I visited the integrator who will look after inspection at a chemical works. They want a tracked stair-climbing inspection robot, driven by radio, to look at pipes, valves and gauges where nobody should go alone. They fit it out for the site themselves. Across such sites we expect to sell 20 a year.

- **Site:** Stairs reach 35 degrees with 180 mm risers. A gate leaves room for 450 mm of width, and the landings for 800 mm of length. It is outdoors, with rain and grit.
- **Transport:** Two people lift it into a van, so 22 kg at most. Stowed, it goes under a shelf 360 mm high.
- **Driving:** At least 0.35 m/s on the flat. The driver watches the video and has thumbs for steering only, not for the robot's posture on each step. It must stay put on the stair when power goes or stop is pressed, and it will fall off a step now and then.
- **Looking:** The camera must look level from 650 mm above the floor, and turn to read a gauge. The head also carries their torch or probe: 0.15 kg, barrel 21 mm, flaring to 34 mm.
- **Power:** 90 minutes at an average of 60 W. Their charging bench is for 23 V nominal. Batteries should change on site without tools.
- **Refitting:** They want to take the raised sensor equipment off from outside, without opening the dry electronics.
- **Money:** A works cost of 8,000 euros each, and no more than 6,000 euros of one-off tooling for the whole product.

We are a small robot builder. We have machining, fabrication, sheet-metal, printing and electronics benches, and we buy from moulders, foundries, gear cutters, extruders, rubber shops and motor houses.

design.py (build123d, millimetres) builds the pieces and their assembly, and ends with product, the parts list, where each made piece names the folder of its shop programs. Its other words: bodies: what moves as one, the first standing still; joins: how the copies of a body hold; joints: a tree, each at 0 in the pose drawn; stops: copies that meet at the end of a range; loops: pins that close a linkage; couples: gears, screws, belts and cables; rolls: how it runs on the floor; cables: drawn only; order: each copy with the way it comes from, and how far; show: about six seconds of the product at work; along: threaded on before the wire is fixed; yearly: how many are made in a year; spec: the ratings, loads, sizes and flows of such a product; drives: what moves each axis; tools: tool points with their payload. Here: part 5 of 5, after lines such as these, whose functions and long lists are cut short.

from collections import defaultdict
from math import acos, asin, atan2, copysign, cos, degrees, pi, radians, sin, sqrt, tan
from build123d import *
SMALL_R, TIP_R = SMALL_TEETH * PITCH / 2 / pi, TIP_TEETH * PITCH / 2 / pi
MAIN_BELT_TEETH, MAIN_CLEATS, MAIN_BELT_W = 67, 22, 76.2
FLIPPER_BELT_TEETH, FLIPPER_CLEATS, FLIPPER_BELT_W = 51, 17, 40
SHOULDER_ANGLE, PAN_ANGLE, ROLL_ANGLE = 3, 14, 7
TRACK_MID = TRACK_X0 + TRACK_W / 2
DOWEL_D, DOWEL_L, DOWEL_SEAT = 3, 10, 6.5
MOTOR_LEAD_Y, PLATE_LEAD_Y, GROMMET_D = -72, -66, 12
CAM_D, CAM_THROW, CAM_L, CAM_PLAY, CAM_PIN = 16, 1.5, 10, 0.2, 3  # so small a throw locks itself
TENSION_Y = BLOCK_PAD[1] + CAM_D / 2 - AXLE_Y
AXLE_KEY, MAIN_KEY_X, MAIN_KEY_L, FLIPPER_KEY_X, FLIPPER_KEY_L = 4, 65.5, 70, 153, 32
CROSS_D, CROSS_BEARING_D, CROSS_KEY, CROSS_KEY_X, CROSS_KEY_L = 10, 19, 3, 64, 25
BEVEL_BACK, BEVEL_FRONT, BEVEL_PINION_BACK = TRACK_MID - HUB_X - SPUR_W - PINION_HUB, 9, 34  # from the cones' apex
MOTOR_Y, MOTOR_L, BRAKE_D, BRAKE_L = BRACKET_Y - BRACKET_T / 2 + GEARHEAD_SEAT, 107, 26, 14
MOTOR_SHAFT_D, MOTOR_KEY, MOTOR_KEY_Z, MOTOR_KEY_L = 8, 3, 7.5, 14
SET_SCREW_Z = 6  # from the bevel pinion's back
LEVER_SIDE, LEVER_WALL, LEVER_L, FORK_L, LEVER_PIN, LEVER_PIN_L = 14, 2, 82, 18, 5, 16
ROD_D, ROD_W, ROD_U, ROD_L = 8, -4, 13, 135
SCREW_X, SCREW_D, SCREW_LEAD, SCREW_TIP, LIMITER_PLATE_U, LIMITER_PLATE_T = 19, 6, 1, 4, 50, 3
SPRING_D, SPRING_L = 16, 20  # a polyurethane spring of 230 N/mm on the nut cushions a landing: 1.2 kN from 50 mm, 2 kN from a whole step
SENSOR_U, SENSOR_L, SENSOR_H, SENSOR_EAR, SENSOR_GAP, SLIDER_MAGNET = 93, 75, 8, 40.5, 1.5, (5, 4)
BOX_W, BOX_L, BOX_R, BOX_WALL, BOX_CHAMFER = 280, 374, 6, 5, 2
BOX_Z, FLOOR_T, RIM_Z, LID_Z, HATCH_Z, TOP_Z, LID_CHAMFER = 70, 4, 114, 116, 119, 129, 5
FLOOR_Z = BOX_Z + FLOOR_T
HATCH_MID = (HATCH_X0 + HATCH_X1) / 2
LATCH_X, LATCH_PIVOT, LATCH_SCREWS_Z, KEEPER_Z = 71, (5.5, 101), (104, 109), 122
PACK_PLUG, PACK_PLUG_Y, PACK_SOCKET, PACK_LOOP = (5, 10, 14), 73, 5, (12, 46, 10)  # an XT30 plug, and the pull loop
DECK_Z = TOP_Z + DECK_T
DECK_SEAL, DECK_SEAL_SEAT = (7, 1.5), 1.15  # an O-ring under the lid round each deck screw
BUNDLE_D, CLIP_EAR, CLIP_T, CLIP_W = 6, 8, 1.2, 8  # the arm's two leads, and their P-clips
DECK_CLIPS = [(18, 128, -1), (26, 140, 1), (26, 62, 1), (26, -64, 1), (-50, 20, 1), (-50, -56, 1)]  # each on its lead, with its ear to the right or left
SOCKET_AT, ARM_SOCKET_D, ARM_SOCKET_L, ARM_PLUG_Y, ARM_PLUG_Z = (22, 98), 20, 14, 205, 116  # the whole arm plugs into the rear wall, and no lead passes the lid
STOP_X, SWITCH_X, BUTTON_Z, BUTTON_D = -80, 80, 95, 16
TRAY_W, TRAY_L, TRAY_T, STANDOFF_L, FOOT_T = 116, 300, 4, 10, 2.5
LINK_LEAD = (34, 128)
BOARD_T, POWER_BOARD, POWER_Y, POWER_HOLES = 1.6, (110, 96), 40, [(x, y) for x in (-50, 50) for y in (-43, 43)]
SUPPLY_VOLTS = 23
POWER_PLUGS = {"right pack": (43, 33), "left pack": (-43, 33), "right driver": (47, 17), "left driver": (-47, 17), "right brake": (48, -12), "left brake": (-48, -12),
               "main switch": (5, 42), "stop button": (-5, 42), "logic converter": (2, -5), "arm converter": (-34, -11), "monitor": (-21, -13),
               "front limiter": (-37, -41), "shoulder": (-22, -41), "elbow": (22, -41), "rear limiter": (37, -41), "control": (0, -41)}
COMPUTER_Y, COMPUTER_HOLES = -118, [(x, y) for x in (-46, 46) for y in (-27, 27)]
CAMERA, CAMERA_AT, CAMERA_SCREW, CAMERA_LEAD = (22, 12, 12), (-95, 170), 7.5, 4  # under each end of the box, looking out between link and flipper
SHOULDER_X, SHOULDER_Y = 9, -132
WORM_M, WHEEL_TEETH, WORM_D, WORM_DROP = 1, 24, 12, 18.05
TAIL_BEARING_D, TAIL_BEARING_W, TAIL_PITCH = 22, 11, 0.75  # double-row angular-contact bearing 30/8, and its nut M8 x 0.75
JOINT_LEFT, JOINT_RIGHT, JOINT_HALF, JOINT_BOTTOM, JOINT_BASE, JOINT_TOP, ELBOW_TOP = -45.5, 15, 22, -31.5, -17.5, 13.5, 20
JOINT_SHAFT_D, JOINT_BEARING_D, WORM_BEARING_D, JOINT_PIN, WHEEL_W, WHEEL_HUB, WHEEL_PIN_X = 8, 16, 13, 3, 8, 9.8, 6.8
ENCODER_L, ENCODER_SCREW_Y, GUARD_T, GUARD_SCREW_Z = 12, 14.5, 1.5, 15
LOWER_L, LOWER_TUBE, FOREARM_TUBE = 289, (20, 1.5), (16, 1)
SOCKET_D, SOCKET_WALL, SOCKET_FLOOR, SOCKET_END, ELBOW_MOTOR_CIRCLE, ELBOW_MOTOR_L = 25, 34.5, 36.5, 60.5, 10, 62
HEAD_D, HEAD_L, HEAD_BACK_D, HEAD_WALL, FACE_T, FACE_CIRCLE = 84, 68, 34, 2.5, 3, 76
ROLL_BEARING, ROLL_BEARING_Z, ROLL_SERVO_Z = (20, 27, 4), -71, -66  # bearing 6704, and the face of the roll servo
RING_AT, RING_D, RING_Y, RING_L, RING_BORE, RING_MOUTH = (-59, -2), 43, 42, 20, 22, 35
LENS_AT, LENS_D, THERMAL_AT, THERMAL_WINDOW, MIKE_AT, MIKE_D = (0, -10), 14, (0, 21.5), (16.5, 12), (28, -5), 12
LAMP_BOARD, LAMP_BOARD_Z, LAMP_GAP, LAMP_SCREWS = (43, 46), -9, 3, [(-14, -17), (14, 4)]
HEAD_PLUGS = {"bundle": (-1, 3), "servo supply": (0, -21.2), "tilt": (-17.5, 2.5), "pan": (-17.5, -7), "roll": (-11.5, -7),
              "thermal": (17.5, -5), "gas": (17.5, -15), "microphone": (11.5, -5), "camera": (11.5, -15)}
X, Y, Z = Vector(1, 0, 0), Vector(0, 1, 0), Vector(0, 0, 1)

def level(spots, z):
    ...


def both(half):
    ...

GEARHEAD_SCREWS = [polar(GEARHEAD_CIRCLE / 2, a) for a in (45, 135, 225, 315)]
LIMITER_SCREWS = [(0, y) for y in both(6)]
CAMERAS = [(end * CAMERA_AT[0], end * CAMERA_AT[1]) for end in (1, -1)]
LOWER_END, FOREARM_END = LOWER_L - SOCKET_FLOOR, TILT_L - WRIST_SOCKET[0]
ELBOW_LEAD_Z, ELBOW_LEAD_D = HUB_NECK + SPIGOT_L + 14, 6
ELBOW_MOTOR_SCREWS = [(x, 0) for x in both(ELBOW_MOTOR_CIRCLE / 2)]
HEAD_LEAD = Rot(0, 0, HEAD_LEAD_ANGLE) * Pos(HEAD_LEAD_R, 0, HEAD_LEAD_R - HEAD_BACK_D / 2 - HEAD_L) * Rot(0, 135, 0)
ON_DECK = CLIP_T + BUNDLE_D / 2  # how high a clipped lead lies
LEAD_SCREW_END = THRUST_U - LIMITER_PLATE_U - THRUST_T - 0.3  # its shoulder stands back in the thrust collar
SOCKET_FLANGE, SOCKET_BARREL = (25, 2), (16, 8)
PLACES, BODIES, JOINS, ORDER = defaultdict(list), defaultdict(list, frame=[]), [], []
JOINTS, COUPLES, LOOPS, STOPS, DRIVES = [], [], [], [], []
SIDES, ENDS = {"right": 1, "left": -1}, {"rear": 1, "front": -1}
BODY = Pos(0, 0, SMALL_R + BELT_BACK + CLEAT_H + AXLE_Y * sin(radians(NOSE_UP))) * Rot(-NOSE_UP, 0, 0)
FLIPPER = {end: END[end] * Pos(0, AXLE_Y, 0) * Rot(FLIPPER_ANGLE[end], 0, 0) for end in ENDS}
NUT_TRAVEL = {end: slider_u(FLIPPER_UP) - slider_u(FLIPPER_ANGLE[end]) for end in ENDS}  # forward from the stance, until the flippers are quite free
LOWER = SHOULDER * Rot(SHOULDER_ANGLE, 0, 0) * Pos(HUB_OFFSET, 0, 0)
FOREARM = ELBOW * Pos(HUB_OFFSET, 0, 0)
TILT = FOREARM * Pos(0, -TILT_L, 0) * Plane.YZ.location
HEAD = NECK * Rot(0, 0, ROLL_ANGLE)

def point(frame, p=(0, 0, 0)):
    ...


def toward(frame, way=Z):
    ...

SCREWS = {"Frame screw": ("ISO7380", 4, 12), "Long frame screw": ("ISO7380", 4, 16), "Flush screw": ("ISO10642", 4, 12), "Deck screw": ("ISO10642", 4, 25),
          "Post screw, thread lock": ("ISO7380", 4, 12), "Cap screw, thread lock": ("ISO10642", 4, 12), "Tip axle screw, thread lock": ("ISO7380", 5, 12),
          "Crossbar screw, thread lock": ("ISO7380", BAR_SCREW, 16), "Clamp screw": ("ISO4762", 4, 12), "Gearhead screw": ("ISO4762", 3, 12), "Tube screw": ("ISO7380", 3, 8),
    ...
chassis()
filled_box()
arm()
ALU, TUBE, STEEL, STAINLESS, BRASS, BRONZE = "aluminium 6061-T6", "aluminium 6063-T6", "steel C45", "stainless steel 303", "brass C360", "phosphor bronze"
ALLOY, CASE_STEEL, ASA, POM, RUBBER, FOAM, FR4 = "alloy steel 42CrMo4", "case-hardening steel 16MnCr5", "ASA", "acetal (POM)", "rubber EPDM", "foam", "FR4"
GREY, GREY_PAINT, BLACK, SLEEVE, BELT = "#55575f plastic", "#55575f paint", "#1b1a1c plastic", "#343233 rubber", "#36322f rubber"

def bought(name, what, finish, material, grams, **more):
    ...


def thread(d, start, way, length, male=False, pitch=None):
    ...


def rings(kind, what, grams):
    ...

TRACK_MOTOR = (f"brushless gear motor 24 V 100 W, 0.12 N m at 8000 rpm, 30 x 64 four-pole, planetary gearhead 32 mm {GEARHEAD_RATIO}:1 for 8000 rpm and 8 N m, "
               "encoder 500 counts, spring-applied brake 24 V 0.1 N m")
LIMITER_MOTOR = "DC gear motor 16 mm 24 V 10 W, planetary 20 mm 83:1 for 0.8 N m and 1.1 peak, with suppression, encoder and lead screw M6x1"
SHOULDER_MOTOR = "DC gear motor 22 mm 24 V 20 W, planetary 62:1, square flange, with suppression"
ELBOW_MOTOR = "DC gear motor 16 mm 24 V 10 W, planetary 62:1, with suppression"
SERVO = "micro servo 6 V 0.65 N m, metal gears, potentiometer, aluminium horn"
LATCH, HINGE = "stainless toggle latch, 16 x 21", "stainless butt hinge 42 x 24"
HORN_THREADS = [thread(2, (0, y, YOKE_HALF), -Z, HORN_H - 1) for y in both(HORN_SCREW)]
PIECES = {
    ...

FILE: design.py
    **{name: {"bought": f"{kind} {'' if kind == 'TAPPING' else 'M'}{d}x{length}", "finish": "blackened steel" if name == "Clamp screw" else "zinc steel"}
       for name, (kind, d, length) in SCREWS.items()},
    **bought("Cover screw", "countersunk tapping screw ISO 7050 2.2 x 6.5", "blackened steel", "stainless steel 304", 0.18, threads=[thread(2.2, (0, 0, -1.1), -Z, 5.4, True, -0.8)]),
    **rings("Axle bearing", "flanged ball bearing F6801-2RS 12x21x5", 7), **rings("Cross bearing", "flanged ball bearing F6800-2RS 10x19x5", 6),
    **rings("Joint bearing", "flanged ball bearing F688-2RS 8x16x5", 4.5), **rings("Tip bearing", "ball bearing 6000-2RS 10x26x8", 19),
    **rings("Worm nose bearing", "ball bearing 686-2RS 6x13x5", 2.7), **rings("Worm tail bearing", "double-row angular-contact ball bearing 30/8-2RS 8x22x11, C0 2.6 kN", 20),
    **rings("Roll bearing", "thin-section ball bearing 6704-2RS 20x27x4", 5.7),
    "Joint clip": {"bought": "DIN6799 6"}, "Insert": {"bought": "INSERT M4x8"}, "Standoff": {"bought": f"STANDOFF M3x{STANDOFF_L}"},
    "Frame dowel": {"bought": f"ISO2338 {DOWEL_D}x{DOWEL_L}"}, "Lid insert": {"bought": "INSERT M2x4"},
    "Worm nut, thread lock": {"bought": f"ISO4035 M{JOINT_SHAFT_D}x{TAIL_PITCH}"}, "Cam pin": {"bought": f"ISO2338 {CAM_PIN}x{CAM_D}"},
    **bought("Encoder magnet", "diametrically magnetised NdFeB disc magnet 6x2.5", "nickel", "steel", 0.5), **bought("Pinion shim", "shim ring DIN 988 8x14x1", "steel", "steel", 0.8),
    **bought("Slider bush", "polymer plain bearing 8x9x6", "#4a4a4c plastic", POM, 0.1), **bought("Shaft seal", "radial shaft seal 22x28x4", "black rubber", "rubber NBR", 1.8),
    **bought("Arm socket", "keyed circular panel socket M20, 26 poles of 3 A, with panel seal, IP68", "black plastic", "PA6", 14,
             threads=[thread(ARM_SOCKET_D, (0, 0, 0), -Z, ARM_SOCKET_L, True, 1), thread(SOCKET_BARREL[0], (0, 0, SOCKET_FLANGE[1]), Z, SOCKET_BARREL[1], True, 1)]),
    **bought("Socket nut", "panel nut M20x1", "nickel", "brass", 4.5, threads=[thread(ARM_SOCKET_D, (0, 0, 0), Z, 3, False, 1)]),
    **bought("Arm plug", "keyed circular angle plug with coupling nut, 26 poles of 3 A, IP68", "black plastic", "PA6", 18,
             threads=[thread(SOCKET_BARREL[0], (0, 0, SOCKET_FLANGE[1] + 0.5), Z, SOCKET_BARREL[1] - 0.5, False, 1)]),
    **bought("Lead clip", f"nylon P-clip for a lead of {BUNDLE_D} mm", "black plastic", "PA6", 0.4), "Deck screw seal": {"bought": "ORING {}x{}".format(*DECK_SEAL)},
    **bought("Drain plug", "snap-in rubber breather and one-way drain plug for a 12 mm hole, IP66", "black rubber", RUBBER, 0.8),
    **bought("Guide rod", f"hardened and ground stainless shaft {ROD_D} h6 x {ROD_L}", "steel", "stainless steel 420", 53),
    **bought("Lever pin", f"hardened dowel pin ISO 8734 {LEVER_PIN}x{LEVER_PIN_L}", "steel", "stainless steel 420", 2.4),
    **bought("Pin bush", "polymer plain bearing 5x6x8, for 80 MPa", "#4a4a4c plastic", POM, 0.1),
    **bought("Wheel pin", "hardened dowel pin ISO 8734 3x14", "steel", "stainless steel 420", 0.8), **bought("Hub pin", "hardened dowel pin ISO 8734 3x20", "steel", "stainless steel 420", 1.1),
    **bought("Wrist pin", "knurled pin 3x22", "steel", STAINLESS, 1.2), **bought("Yoke pin", "pin 3x8, knurled over a third of its length", "steel", STAINLESS, 0.4),
    **bought("Motor key", f"parallel key DIN 6885 A 3x3x{MOTOR_KEY_L}", "steel", STEEL, 0.9), **bought("Thrust washer", "bronze thrust washer 4.1x14x1.5", "bronze", BRONZE, 1.8),
    **bought("Nut spring", f"polyurethane rubber spring ISO 10069-1 {SPRING_D}x6.5x{SPRING_L}, 90 Shore A", "#c8a020 rubber", "TPU", 4), **bought("Pack plug", "XT30 cable plug 15 A", "#e0b010 plastic", "PA6", 1),
    **bought("Axle shim", "shim ring DIN 988 12x18x1", "steel", "steel", 1.1), **bought("Tip shim", "shim ring DIN 988 10x16x2", "steel", "steel", 1.9),
    **bought("Main key", f"parallel key DIN 6885 A 4x4x{MAIN_KEY_L}", "steel", STEEL, 8.6), **bought("Flipper key", f"parallel key DIN 6885 A 4x4x{FLIPPER_KEY_L}", "steel", STEEL, 3.9),
    **bought("Cross key", f"parallel key DIN 6885 A 3x3x{CROSS_KEY_L}", "steel", STEEL, 1.7),
    **bought("Link bush", "flanged polymer plain bearing 12x14x6", "#4a4a4c plastic", POM, 0.7), **bought("Grommet", "rubber grommet for a 12 mm hole in 4 mm", "black rubber", RUBBER, 0.8),
    **bought("Tube grommet", "rubber grommet for a 6 mm hole", "black rubber", RUBBER, 0.1), **bought("Buffer", "rubber washer 8.4x13x3, 90 Shore A", "black rubber", "rubber NBR", 0.3),
    **bought("Lower tie", "cable tie 3.5 mm", "black plastic", "PA6", 0.4, flexible=True), **bought("Forearm tie", "cable tie 3.5 mm, short", "black plastic", "PA6", 0.3, flexible=True),
    **bought("Main belt", f"endless cleated timing belt H, 12.7 mm pitch, {MAIN_BELT_TEETH} teeth, {MAIN_BELT_W} wide, V guide K10; a matched pair, slit side by side from one sleeve", BELT, "rubber CR", 350),
    **bought("Flipper belt", f"endless cleated timing belt H, 12.7 mm pitch, {FLIPPER_BELT_TEETH} teeth, {FLIPPER_BELT_W} wide, V guide K6", BELT, "rubber CR", 138),
    **bought("Bevel wheel", "stock bevel gear, module 1.5, 24 teeth, case-hardened, bored 10 and keyed", "blackened steel", CASE_STEEL, 65),
    **bought("Bevel pinion", "stock bevel gear, module 1.5, 16 teeth, case-hardened, bored 8, keyed, with set screw hole", "blackened steel", CASE_STEEL, 42,
             threads=[thread(4, (9.5, 0, SET_SCREW_Z - BEVEL_PINION_BACK), -X, 4.1)]),
    **bought("Worm wheel", f"stock throated worm wheel, module {WORM_M}, {WHEEL_TEETH} teeth, for a right-hand worm of {WORM_D}, centrifugally cast CuSn12Ni, bored 8 and cross-reamed", "bronze", BRONZE, 35),
    **bought("Track motor", TRACK_MOTOR, "black paint", "steel", 490, threads=[thread(3, (x, y, 0), -Z, 8) for x, y in GEARHEAD_SCREWS]),
    **bought("Track motor shaft", TRACK_MOTOR, "steel", "steel", 15), **bought("Track brake", TRACK_MOTOR, "zinc steel", "steel", 32),
    **bought("Limiter motor", LIMITER_MOTOR, "black paint", "steel", 70, threads=[thread(2, (x, y, 0), -Z, 4) for x, y in LIMITER_SCREWS]),
    **bought("Lead screw", LIMITER_MOTOR, "steel", "stainless steel 304", 22, threads=[thread(SCREW_D, (0, 0, 10), Z, LEAD_SCREW_END - 10, True)]),
    **bought("Shoulder motor", SHOULDER_MOTOR, "black paint", "steel", 190), **bought("Shoulder motor shaft", SHOULDER_MOTOR, "steel", "steel", 3),
    **bought("Elbow motor", ELBOW_MOTOR, "black paint", "steel", 68, threads=[thread(1.6, (x, y, 0), -Z, 4) for x, y in ELBOW_MOTOR_SCREWS]),
    **bought("Elbow motor shaft", ELBOW_MOTOR, "steel", "steel", 1.5),
    **bought("Joint encoder", "magnetic absolute encoder 5 V, 12 bit, 22 mm", "aluminium", "aluminium", 6),
    **bought("Blue servo", SERVO, "#2f6fe0 plastic", "ABS", 15), **bought("Blue servo horn", SERVO, "aluminium", "aluminium", 1.2, threads=HORN_THREADS),
    **bought("Black servo", SERVO + ", black", "black plastic", "ABS", 15), **bought("Black servo horn", SERVO + ", black", "aluminium", "aluminium", 1.2, threads=HORN_THREADS),
    **bought("Flipper sensor", "contactless magnetic linear position sensor 5 V, 60 mm travel, potted with its leads, IP67", "black plastic", "PBT-GF30", 9),
    "Slider magnet": {"bought": "MAGNET {}x{}".format(*SLIDER_MAGNET)},
    **bought("Hinge fixed leaf", HINGE, "stainless steel", "stainless steel 304", 7), **bought("Hinge moving leaf", HINGE, "stainless steel", "stainless steel 304", 7),
    **bought("Latch base", LATCH, "stainless steel", "stainless steel 304", 3, threads=[thread(2, (0, 0, z), -Y, 3.4) for z in LATCH_SCREWS_Z]),
    **bought("Latch lever", LATCH, "stainless steel", "stainless steel 304", 4), **bought("Latch keeper", "stainless keeper for a toggle latch", "stainless steel", "stainless steel 304", 1.2),
    **bought("Stop button", "emergency stop button, latching, 16 mm, 30 V 3 A, IP65", "#c0281e plastic", "PC", 18, threads=[thread(BUTTON_D, (0, 0, 0), -Z, 14, True, 1)]),
    **bought("Main switch", "latching push switch, 16 mm, 36 V 5 A, IP65", "stainless steel", "stainless steel 304", 22, threads=[thread(BUTTON_D, (0, 0, 0), -Z, 14, True, 1)]),
    **bought("Button nut", "panel nut M16x1", "nickel", "brass", 2.5, threads=[thread(BUTTON_D, (0, 0, 0), Z, 3, False, 1)]),
    **bought("Battery pack", "LiFePO4 battery pack, seven 26650 cells, 23 V 2.5 Ah 58 Wh, with protection board, thermistor and pull loop", "#27479a plastic", "PVC", 600),
    **bought("Battery pad", "self-adhesive soft open-cell foam pad 40 x 30 x 3, 5 kPa", "black rubber", FOAM, 0.2),
    **bought("Computer", "single-board control computer 5 V 8 W", "green plastic", FR4, 85), **bought("Wireless adapter", "wireless LAN adapter 802.11a, USB, 5 V 2 W", "black plastic", "ABS", 20),
    **bought("Inertial unit", "inertial measurement unit, nine axes, 5 V", "#b03020 paint", "aluminium", 25),
    **bought("Servo driver", "brushless servo driver module 50 V 5 A, 15 A peak, on a heat sink", "black anodised", "aluminium", 70),
    **bought("Logic converter", "DC/DC converter 18-36 V to 5 V 20 W", "black anodised", "aluminium", 45),
    **bought("Arm converter", "DC/DC converter 18-36 V to 6 V 30 W", "black anodised", "aluminium", 45),
    **bought("Body camera", "waterproof miniature camera 628 x 586, 5 V", "#2c2c2e paint", "aluminium", 9, threads=[thread(3, (x, 0, 0), -Z, 9) for x in both(CAMERA_SCREW)]),
    **bought("Head camera", "waterproof bullet camera 628 x 586, 14 mm, 5 V", "#202022 paint", "aluminium", 9),
    **bought("Thermal sensor", "infrared thermometer array module, -20 to 200 C, 5 V", "#08080a plastic", "ABS", 4),
    **bought("Microphone", "electret microphone module 5 V", "black plastic", "ABS", 2), **bought("Gas sensor", "CO2 sensor module 0-5000 ppm, 5 V", "#27408a plastic", "ABS", 6),
}


def cable(d, colour, *legs):
    """Each leg is (body, frame, corners), with its corners rounded to three diameters or more; between two legs the cable hangs free."""
    through = []
    for body, frame, corners in legs:
        corners = [Vector(c) for c in corners]
        ways = [(b - a).normalized() for a, b in zip(corners, corners[1:])]
        spots = [(corners[0], ways[0])]
        for corner, before, after in zip(corners[1:], ways, ways[1:]):
            back = max(3.1 * d * tan(radians(before.get_angle(after)) / 2), d)
            spots += [(corner - before * back, before), (corner + after * back, after)]
        through += [[body, point(frame, p), toward(frame, way)] for p, way in spots + [(corners[-1], ways[-1])]]
    return {"d": d, "finish": f"{colour} rubber", "through": through}


def fixed(*corners):
    return "frame", BODY, corners


def pair(d, *corners):
    """Both wires of a supply or a switch, side by side."""
    return [cable(d, colour, ("frame", BODY * Pos(a, a, a), corners)) for colour, a in (("red", 0.37 * d), ("black", -0.37 * d))]


def plug(name, height, dx=0):
    """Up out of a socket of the power board."""
    x, y = POWER_PLUGS[name]
    return (x + dx, POWER_Y + y, FLOOR_Z + STANDOFF_L + BOARD_T), (x + dx, POWER_Y + y, height)


def head_plug(name, depth):
    """Into a socket on the back of the lamp board."""
    return (*HEAD_PLUGS[name], -depth), (*HEAD_PLUGS[name], -FACE_T - LAMP_GAP - BOARD_T)


def into_head(name, depth, dx=0, dy=0):
    """Through the hole in the head's cone, to a socket of the lamp board."""
    return "head", HEAD, [*[point(HEAD_LEAD, (dx, dy, z)) for z in (10, -20)], *[(x + dx, y, z) for x, y, z in head_plug(name, depth)]]


# Supply rails
#   23 V, right and left: one LiFePO4 pack of 2.5 Ah each, through its own 15 A fuse and 16 A relay to that side's servo driver. Only diodes join the two, so no pack charges the other.
#   23 V logic: from either pack through a 2 A resettable fuse and the main switch. Behind the stop button it precharges both drive rails, then pulls both relays in, and feeds the brakes.
#   23 V auxiliary: from either drive rail; a 3 A resettable fuse to the four H-bridges, and one of 1.5 A to the arm converter.
#   5 V 4 A: logic converter; computer, radio, inertial unit, cameras, encoders, flipper sensors, lamps and head sensors.
#   6 V 5 A: arm converter; the three head servos, by way of the arm's socket and plug, three pairs of cores in the head bundle, and the lamp board.
# Loads
#   Track motors with Hall sensors and encoders: one servo driver each (5 A, limited to 7 A peak, which spares the gearhead), by a phase cable and a signal cable through floor and inner plate.
#   Track brakes: sprung on, 9 N m at each axle against 2.6 on a stair of 35 degrees. The power board lifts them, by a lead each, only while the stop button is out,
#   both drive rails are up and the computer asks for it. The computer reads both rails at the monitor plug, and so finds a relay that sticks.
#   Limiter, shoulder and elbow motors: one DRV8871 each on the power board, by a pair of wires or a two-core lead; the arm's go by its socket and plug and the joint lead.
#   Their current limits (0.85, 0.94 and 0.64 A) keep each to its peak. Screws and worms lock, so these have no brakes.
#   Flipper sensors, limiter encoders, body cameras, radio and inertial unit: the computer's inputs, each by a lead of its own.
#   Joint encoders: the computer's inputs, by the joint lead and the arm's plug and socket.
#   Head camera, thermal sensor, microphone, gas sensor, lamps and servos: sockets on the lamp board, then the head bundle and the arm's plug and socket to the computer.
PORT_Y, FRONT_PORT_Y, PACK_X, LEAD_Z = COMPUTER_Y + 31, COMPUTER_Y - 31, HATCH_MID - PACK_PLUG[0] / 2, 107
LOWER_SIDE, FORE_SIDE = (LOWER_TUBE[0] + BUNDLE_D) / 2 + 0.4, (FOREARM_TUBE[0] + BUNDLE_D) / 2 + 0.4


def into_socket(dx, dz, run=20):
    """Into the back of the arm's socket."""
    return [(SOCKET_AT[0] + dx, BOX_L / 2 - ARM_SOCKET_L - back, SOCKET_AT[1] + dz) for back in (run, 0)]


CABLES = [
    *pair(1.8, *plug("main switch", 110), (42, 92, 110), (42, 143, 103), (SWITCH_X, 143, BUTTON_Z), (SWITCH_X, BOX_L / 2 - 30, BUTTON_Z)),
    *pair(1.4, *plug("stop button", 103), (-40, 92, 103), (-40, 145, 103), (STOP_X, 145, BUTTON_Z), (STOP_X, BOX_L / 2 - 30, BUTTON_Z)),
    *pair(1.6, *plug("logic converter", 105), (13, 84, 105), (14, 99, 88)),
    *pair(1.6, *plug("arm converter", 108), (-26, 84, 108), (-26, 99, 88)),
    *pair(1.8, (2, 99, 88), (8, 72, 111), (8, -62, 111), (10, PORT_Y, 94)),
    *pair(1.8, (-26, 141, 88), (-26, 156, 90), *into_socket(-4, -4, 14)),
    cable(4, "black", fixed((20, PORT_Y, 95), (22, -50, 111), (22, 60, 111), (22, 86, 102), *into_socket(0, 4))),
    cable(2.5, "black", fixed(*plug("shoulder", 107), (-14, 120, 107), *into_socket(-4.5, 1))),
    *pair(1.3, *plug("elbow", 106.5), (30, 40, 106.5), (30, 110, 106.5), *into_socket(4.5, 0)),
    cable(1.2, "grey", fixed(*plug("control", 100), (-4, -66, 100), (-4, PORT_Y, 90))),
    cable(1.2, "grey", fixed(*plug("monitor", 102), (-10, -66, 102), (-10, PORT_Y, 90))),
    cable(2.5, "black", fixed((-80, -162, 80), (-66, -162, 80), (-66, -128, 92), (-50, -118, 85))),
    cable(2.5, "black", fixed((88, -153, 80), (66, -153, 80), (66, -128, 92), (50, -118, 85))),
]
for side, s in SIDES.items():
    into_track = lambda dx, dy, z: [(s * (42 + dx), y + dy, height) for y, height in ((MOTOR_LEAD_Y, z), (MOTOR_LEAD_Y, 58), (TENSION_Y + 14, 28), (PLATE_LEAD_Y, dx))]
    brake_y = MOTOR_Y - MOTOR_L - BRAKE_L / 2
    CABLES += [*pair(2.4, *plug(f"{side} pack", LEAD_Z), (s * PACK_X, PACK_PLUG_Y, LEAD_Z)),
               *pair(2.4, *plug(f"{side} driver", 105), (s * 42, 10, 105), (s * 42, -14, 88)),
               cable(2, "grey", fixed((s * 18, -58, 89), (s * 18, PORT_Y, 89))),
               *[cable(d, "black", fixed((s * 42, -58, z), *into_track(0, dy, z), (s * (TRACK_MID - 15), PLATE_LEAD_Y + dy, 0))) for d, dy, z in ((4, 1.5, 91), (3, -2.1, 94.5))],
               cable(2, "black", fixed(*plug(f"{side} brake", 101), *into_track(2.9, -0.5, 101), (s * 77, PLATE_LEAD_Y - 0.5, 2.9), (s * 77, brake_y, 0), (s * (TRACK_MID - BRAKE_D / 2), brake_y, 0)))]

for end, e in ENDS.items():
    x, y = e * LINK_LEAD[0], e * LINK_LEAD[1]
    down = lambda dx, dy, bulge: [(x + e * dx, y + e * dy, 60), (x + e * (dx - bulge), y + e * (dy + 16), 42), (x + e * (dx - bulge), y + e * (dy + 18), 36)]
    front_port = lambda dx, dy, lane: [(lane, FRONT_PORT_Y, 94.5), (lane, FRONT_PORT_Y - 12, 94.5), (lane, FRONT_PORT_Y - 12, 81.5), (x - dx, y - dy, 81.5)]  # and back under the computer
    for dx, bulge in ((-2.6, 12), (-1, 8)):  # to the limiter's motor
        inside = [(-20 + dx, -70, 100), (-20 + dx, -78, 81.5), (-20 + dx, -116, 81.5), (x - dx, y, 81.5)] if e < 0 else [(x + dx, y, 108)]
        CABLES.append(cable(1.4, "blue", fixed(*plug(f"{end} limiter", 100 if e < 0 else 108, dx + 1.8), *inside, *down(dx, 0, bulge)),
                            (f"{end} flippers", FLIPPER[end], [(24 + dx, 2, 20), (24 + dx, 2, 7)])))
    for colour, dx, dy, bulge in (("white", -1.2, 2.2, 7), ("white", 0.6, 1, 6), ("orange", 2, 0, 5), ("red", 2.6, -1.4, 3)):  # four cores to its encoder, then the flipper sensor's wires
        inside = front_port(dx, dy, x + 2 - 2.2 * dx) if e < 0 else [(30 + dx, PORT_Y, 90), (40 + dx, -56, 109), (52 + dx, 40, 109), (x + dx, y + dy, 109)]
        u = 2 + 1.2 * dy
        to_sensor = [(26.5 + dx, u, 20), (28.4, u, 6), (28.4, u, -9.7), (-29, u, -9.7), (-29, 68 + 2 * dx, -9), (-23.5, 68 + 2 * dx, -7)]
        d, way = (1.2, to_sensor) if dx > 0 else (1.6, [(22, -5, 20), (22, -5, 7.4)])
        CABLES.append(cable(d, colour, fixed(*inside, *down(dx, dy, bulge)), (f"{end} flippers", FLIPPER[end], way)))
(rear_x, rear_y), (front_x, front_y) = CAMERAS
CABLES += [cable(2, "black", fixed((rear_x, rear_y, BOX_Z), (rear_x, rear_y, 82), (-60, 144, 82), (-60, 110, 98), (-60, -102, 98), (-50, -108, 85))),
           cable(2, "black", fixed((front_x, front_y, BOX_Z), (front_x, front_y, 94), (64, -160, 96), (62, -136, 96), (50, -130, 85)))]


def from_plug(x):
    """Up out of the arm's plug, over the lid's edge and onto the deck."""
    return (x, ARM_PLUG_Y, ARM_PLUG_Z), (x, ARM_PLUG_Y, DECK_Z + ON_DECK)


ENCODER_X, LEAD_LEVEL = JOINT_RIGHT + ENCODER_L, DECK_Z + ON_DECK
head_x, joint_x, fan_y, loop_x = DECK_CLIPS[0][0], DECK_CLIPS[3][0], DECK_CLIPS[3][1], DECK_CLIPS[5][0]
from_lead = lambda dx, dz, run=10: [(joint_x + dx, fan_y - y, LEAD_LEVEL + dz) for y in (0, run)]  # out of the joint lead's sleeve, at its last clip
CABLES += [
    cable(BUNDLE_D, "black",
          fixed(*from_plug(head_x), *level([(head_x, 108), (loop_x, 40), (loop_x, -70), (-76, -108), (-76, -151)], LEAD_LEVEL), (-58.5, -151, 144.6)),  # it crosses the shoulder at the axis, in a loop that twists
          ("lower arm", LOWER, [(-20, 2, -12.4), (-20, 28, -12.4), (-LOWER_SIDE, 52, 0), (-LOWER_SIDE, 77, 0), (-9.5, 93, -14), (10, 107, -14), (LOWER_SIDE, 123, 0), (LOWER_SIDE, 214, 0),
                                (55, 216, 42), (55, 259, 42), (6, 258, 22)]),  # this loop pays out as the elbow opens
          ("forearm", FOREARM, [(FORE_SIDE, -54, 0), (FORE_SIDE, -190, 0), (46, -200, 4), (54, -250, 14)]),
          into_head("bundle", 22)),
    cable(BUNDLE_D, "black", fixed(*from_plug(joint_x), (joint_x, fan_y, LEAD_LEVEL))),  # the joint lead: both motors' wires and the encoders', in one sleeve
    cable(2.5, "black", fixed((joint_x, DECK_CLIPS[2][1], LEAD_LEVEL), (joint_x, 48, LEAD_LEVEL), (SHOULDER_X, 18, 146), (SHOULDER_X, -2, 146))),
    *[cable(d, colour, fixed(*from_lead(dx, dz), (44, -112, high), (44, SHOULDER_Y, z), (SHOULDER_X + ENCODER_X, SHOULDER_Y, z)))
      for d, colour, dx, dz, high, z in ((1.6, "green", 1.7, -1, 152, 166), (1.2, "yellow", 1.8, 0.8, 176, 170))],
    cable(1.6, "blue", fixed(*from_lead(0.2, 1.7), (41, -106, 160), (36, -112, 179), (18, -112, 182)),
          ("lower arm", LOWER, [(24, 24, 14), (11.2, 50, 4.8), (11.2, 80, 4.8), (10.3, 110, 4.4), (10.3, 200, 4.4), (16, 226, -8), (34, 262, 6), (34, LOWER_L, WORM_DROP), (ENCODER_X, LOWER_L, WORM_DROP)])),
    *[cable(1.3, colour, fixed(*from_lead(dx - 1, -0.5), (joint_x + dx, -80, 162), (12 + dx, -98, 168), (8 + dx, -104, 182)),
            ("lower arm", LOWER, [*crest, (13, 32, 9 + dx), (14 + dx, 36, -18), (dx, ELBOW_LEAD_Z, -18), (dx, ELBOW_LEAD_Z, 0), (dx, LOWER_END - ELBOW_MOTOR_L, 0)]))
      for colour, dx, crest in (("orange", 0.7, [(24, 27, 25), (14, 30, 25)]), ("red", -0.7, [(21, 25, 20), (11, 27, 20)]))],
    *[cable(1.8, "black", ("head", HEAD, [(x, y, z), (x, y, -depth), *head_plug(name, depth)]))
      for name, x, y, z, depth in (("camera", *LENS_AT, -26, 32), ("thermal", *THERMAL_AT, -11, 17), ("microphone", *MIKE_AT, -11, 19), ("gas", -5, 11, -40, 33))],
    cable(2.4, "red", ("head", HEAD, [(*HEAD_PLUGS["bundle"], -9), (13, 1, -22), (13, -17, -24), *head_plug("servo supply", 22)])),  # the bundle's supply cores
]
for dx in (-1.1, 0, 1.1):  # ground, supply and signal of each servo
    CABLES += [cable(1, "black", ("forearm", TILT * Pos(dx, 0, 0), [(12, 6, -8), (12, 16, -8), (16, 22, 30), (-10, 20, 46)]), into_head("tilt", 30, dx, 4.2)),
               cable(1, "black", ("wrist", TILT * Pos(dx, 0, 0), [(-24, -8, -6), (-24, -8, -12), (-24, 12, -12), (-24, 14, 12)]), into_head("pan", 32, dx, -4.2)),
               cable(1, "black", ("head", HEAD * Pos(dx, 0, 0), [(-14, 0, ROLL_SERVO_Z + 25), (-14, 0, -34), *head_plug("roll", 34)]))]

product = {
    "name": "Tracked stair-climbing inspection robot", "yearly": 20,
    "pieces": PIECES, "bodies": dict(BODIES), "joins": JOINS, "joints": JOINTS, "loops": LOOPS, "couples": COUPLES, "stops": STOPS, "drives": DRIVES, "order": ORDER,
    "rolls": {"along": [0, -1, 0], "wheels": []},
    "tools": [{"on": "Head shell-1", "at": point(HEAD, (*RING_AT, -RING_Y)), "payload_kg": 0.15}],
    "cables": CABLES,
    "show": [{"move": {"front limiter": NUT_TRAVEL["front"], "rear limiter": NUT_TRAVEL["rear"], "roll": pi * SMALL_R, "right track": 180, "left track": 180}, "seconds": 0.7},
             {"move": {"front flippers": 35, "rear flippers": 20, "roll": 2 * pi * SMALL_R, "right track": 360, "left track": 360}, "seconds": 0.9},
             {"move": {"front flippers": 0, "rear flippers": 0}, "seconds": 0.6},
             {"move": {"front limiter": 0, "rear limiter": 0, "shoulder": 95, "elbow": 130, "head tilt": 25}, "seconds": 2},
             {"move": {"head pan": 70, "head roll": 45}, "seconds": 1},
             {"move": {"head pan": -40, "head tilt": 50, "head roll": -ROLL_ANGLE}, "seconds": 1.3}],
    "spec": {"size": [700, 400, None], "grams": 20000, "volts": SUPPLY_VOLTS, "watts": 60, "run_hours": 1.5, "use": "outdoor"},
}
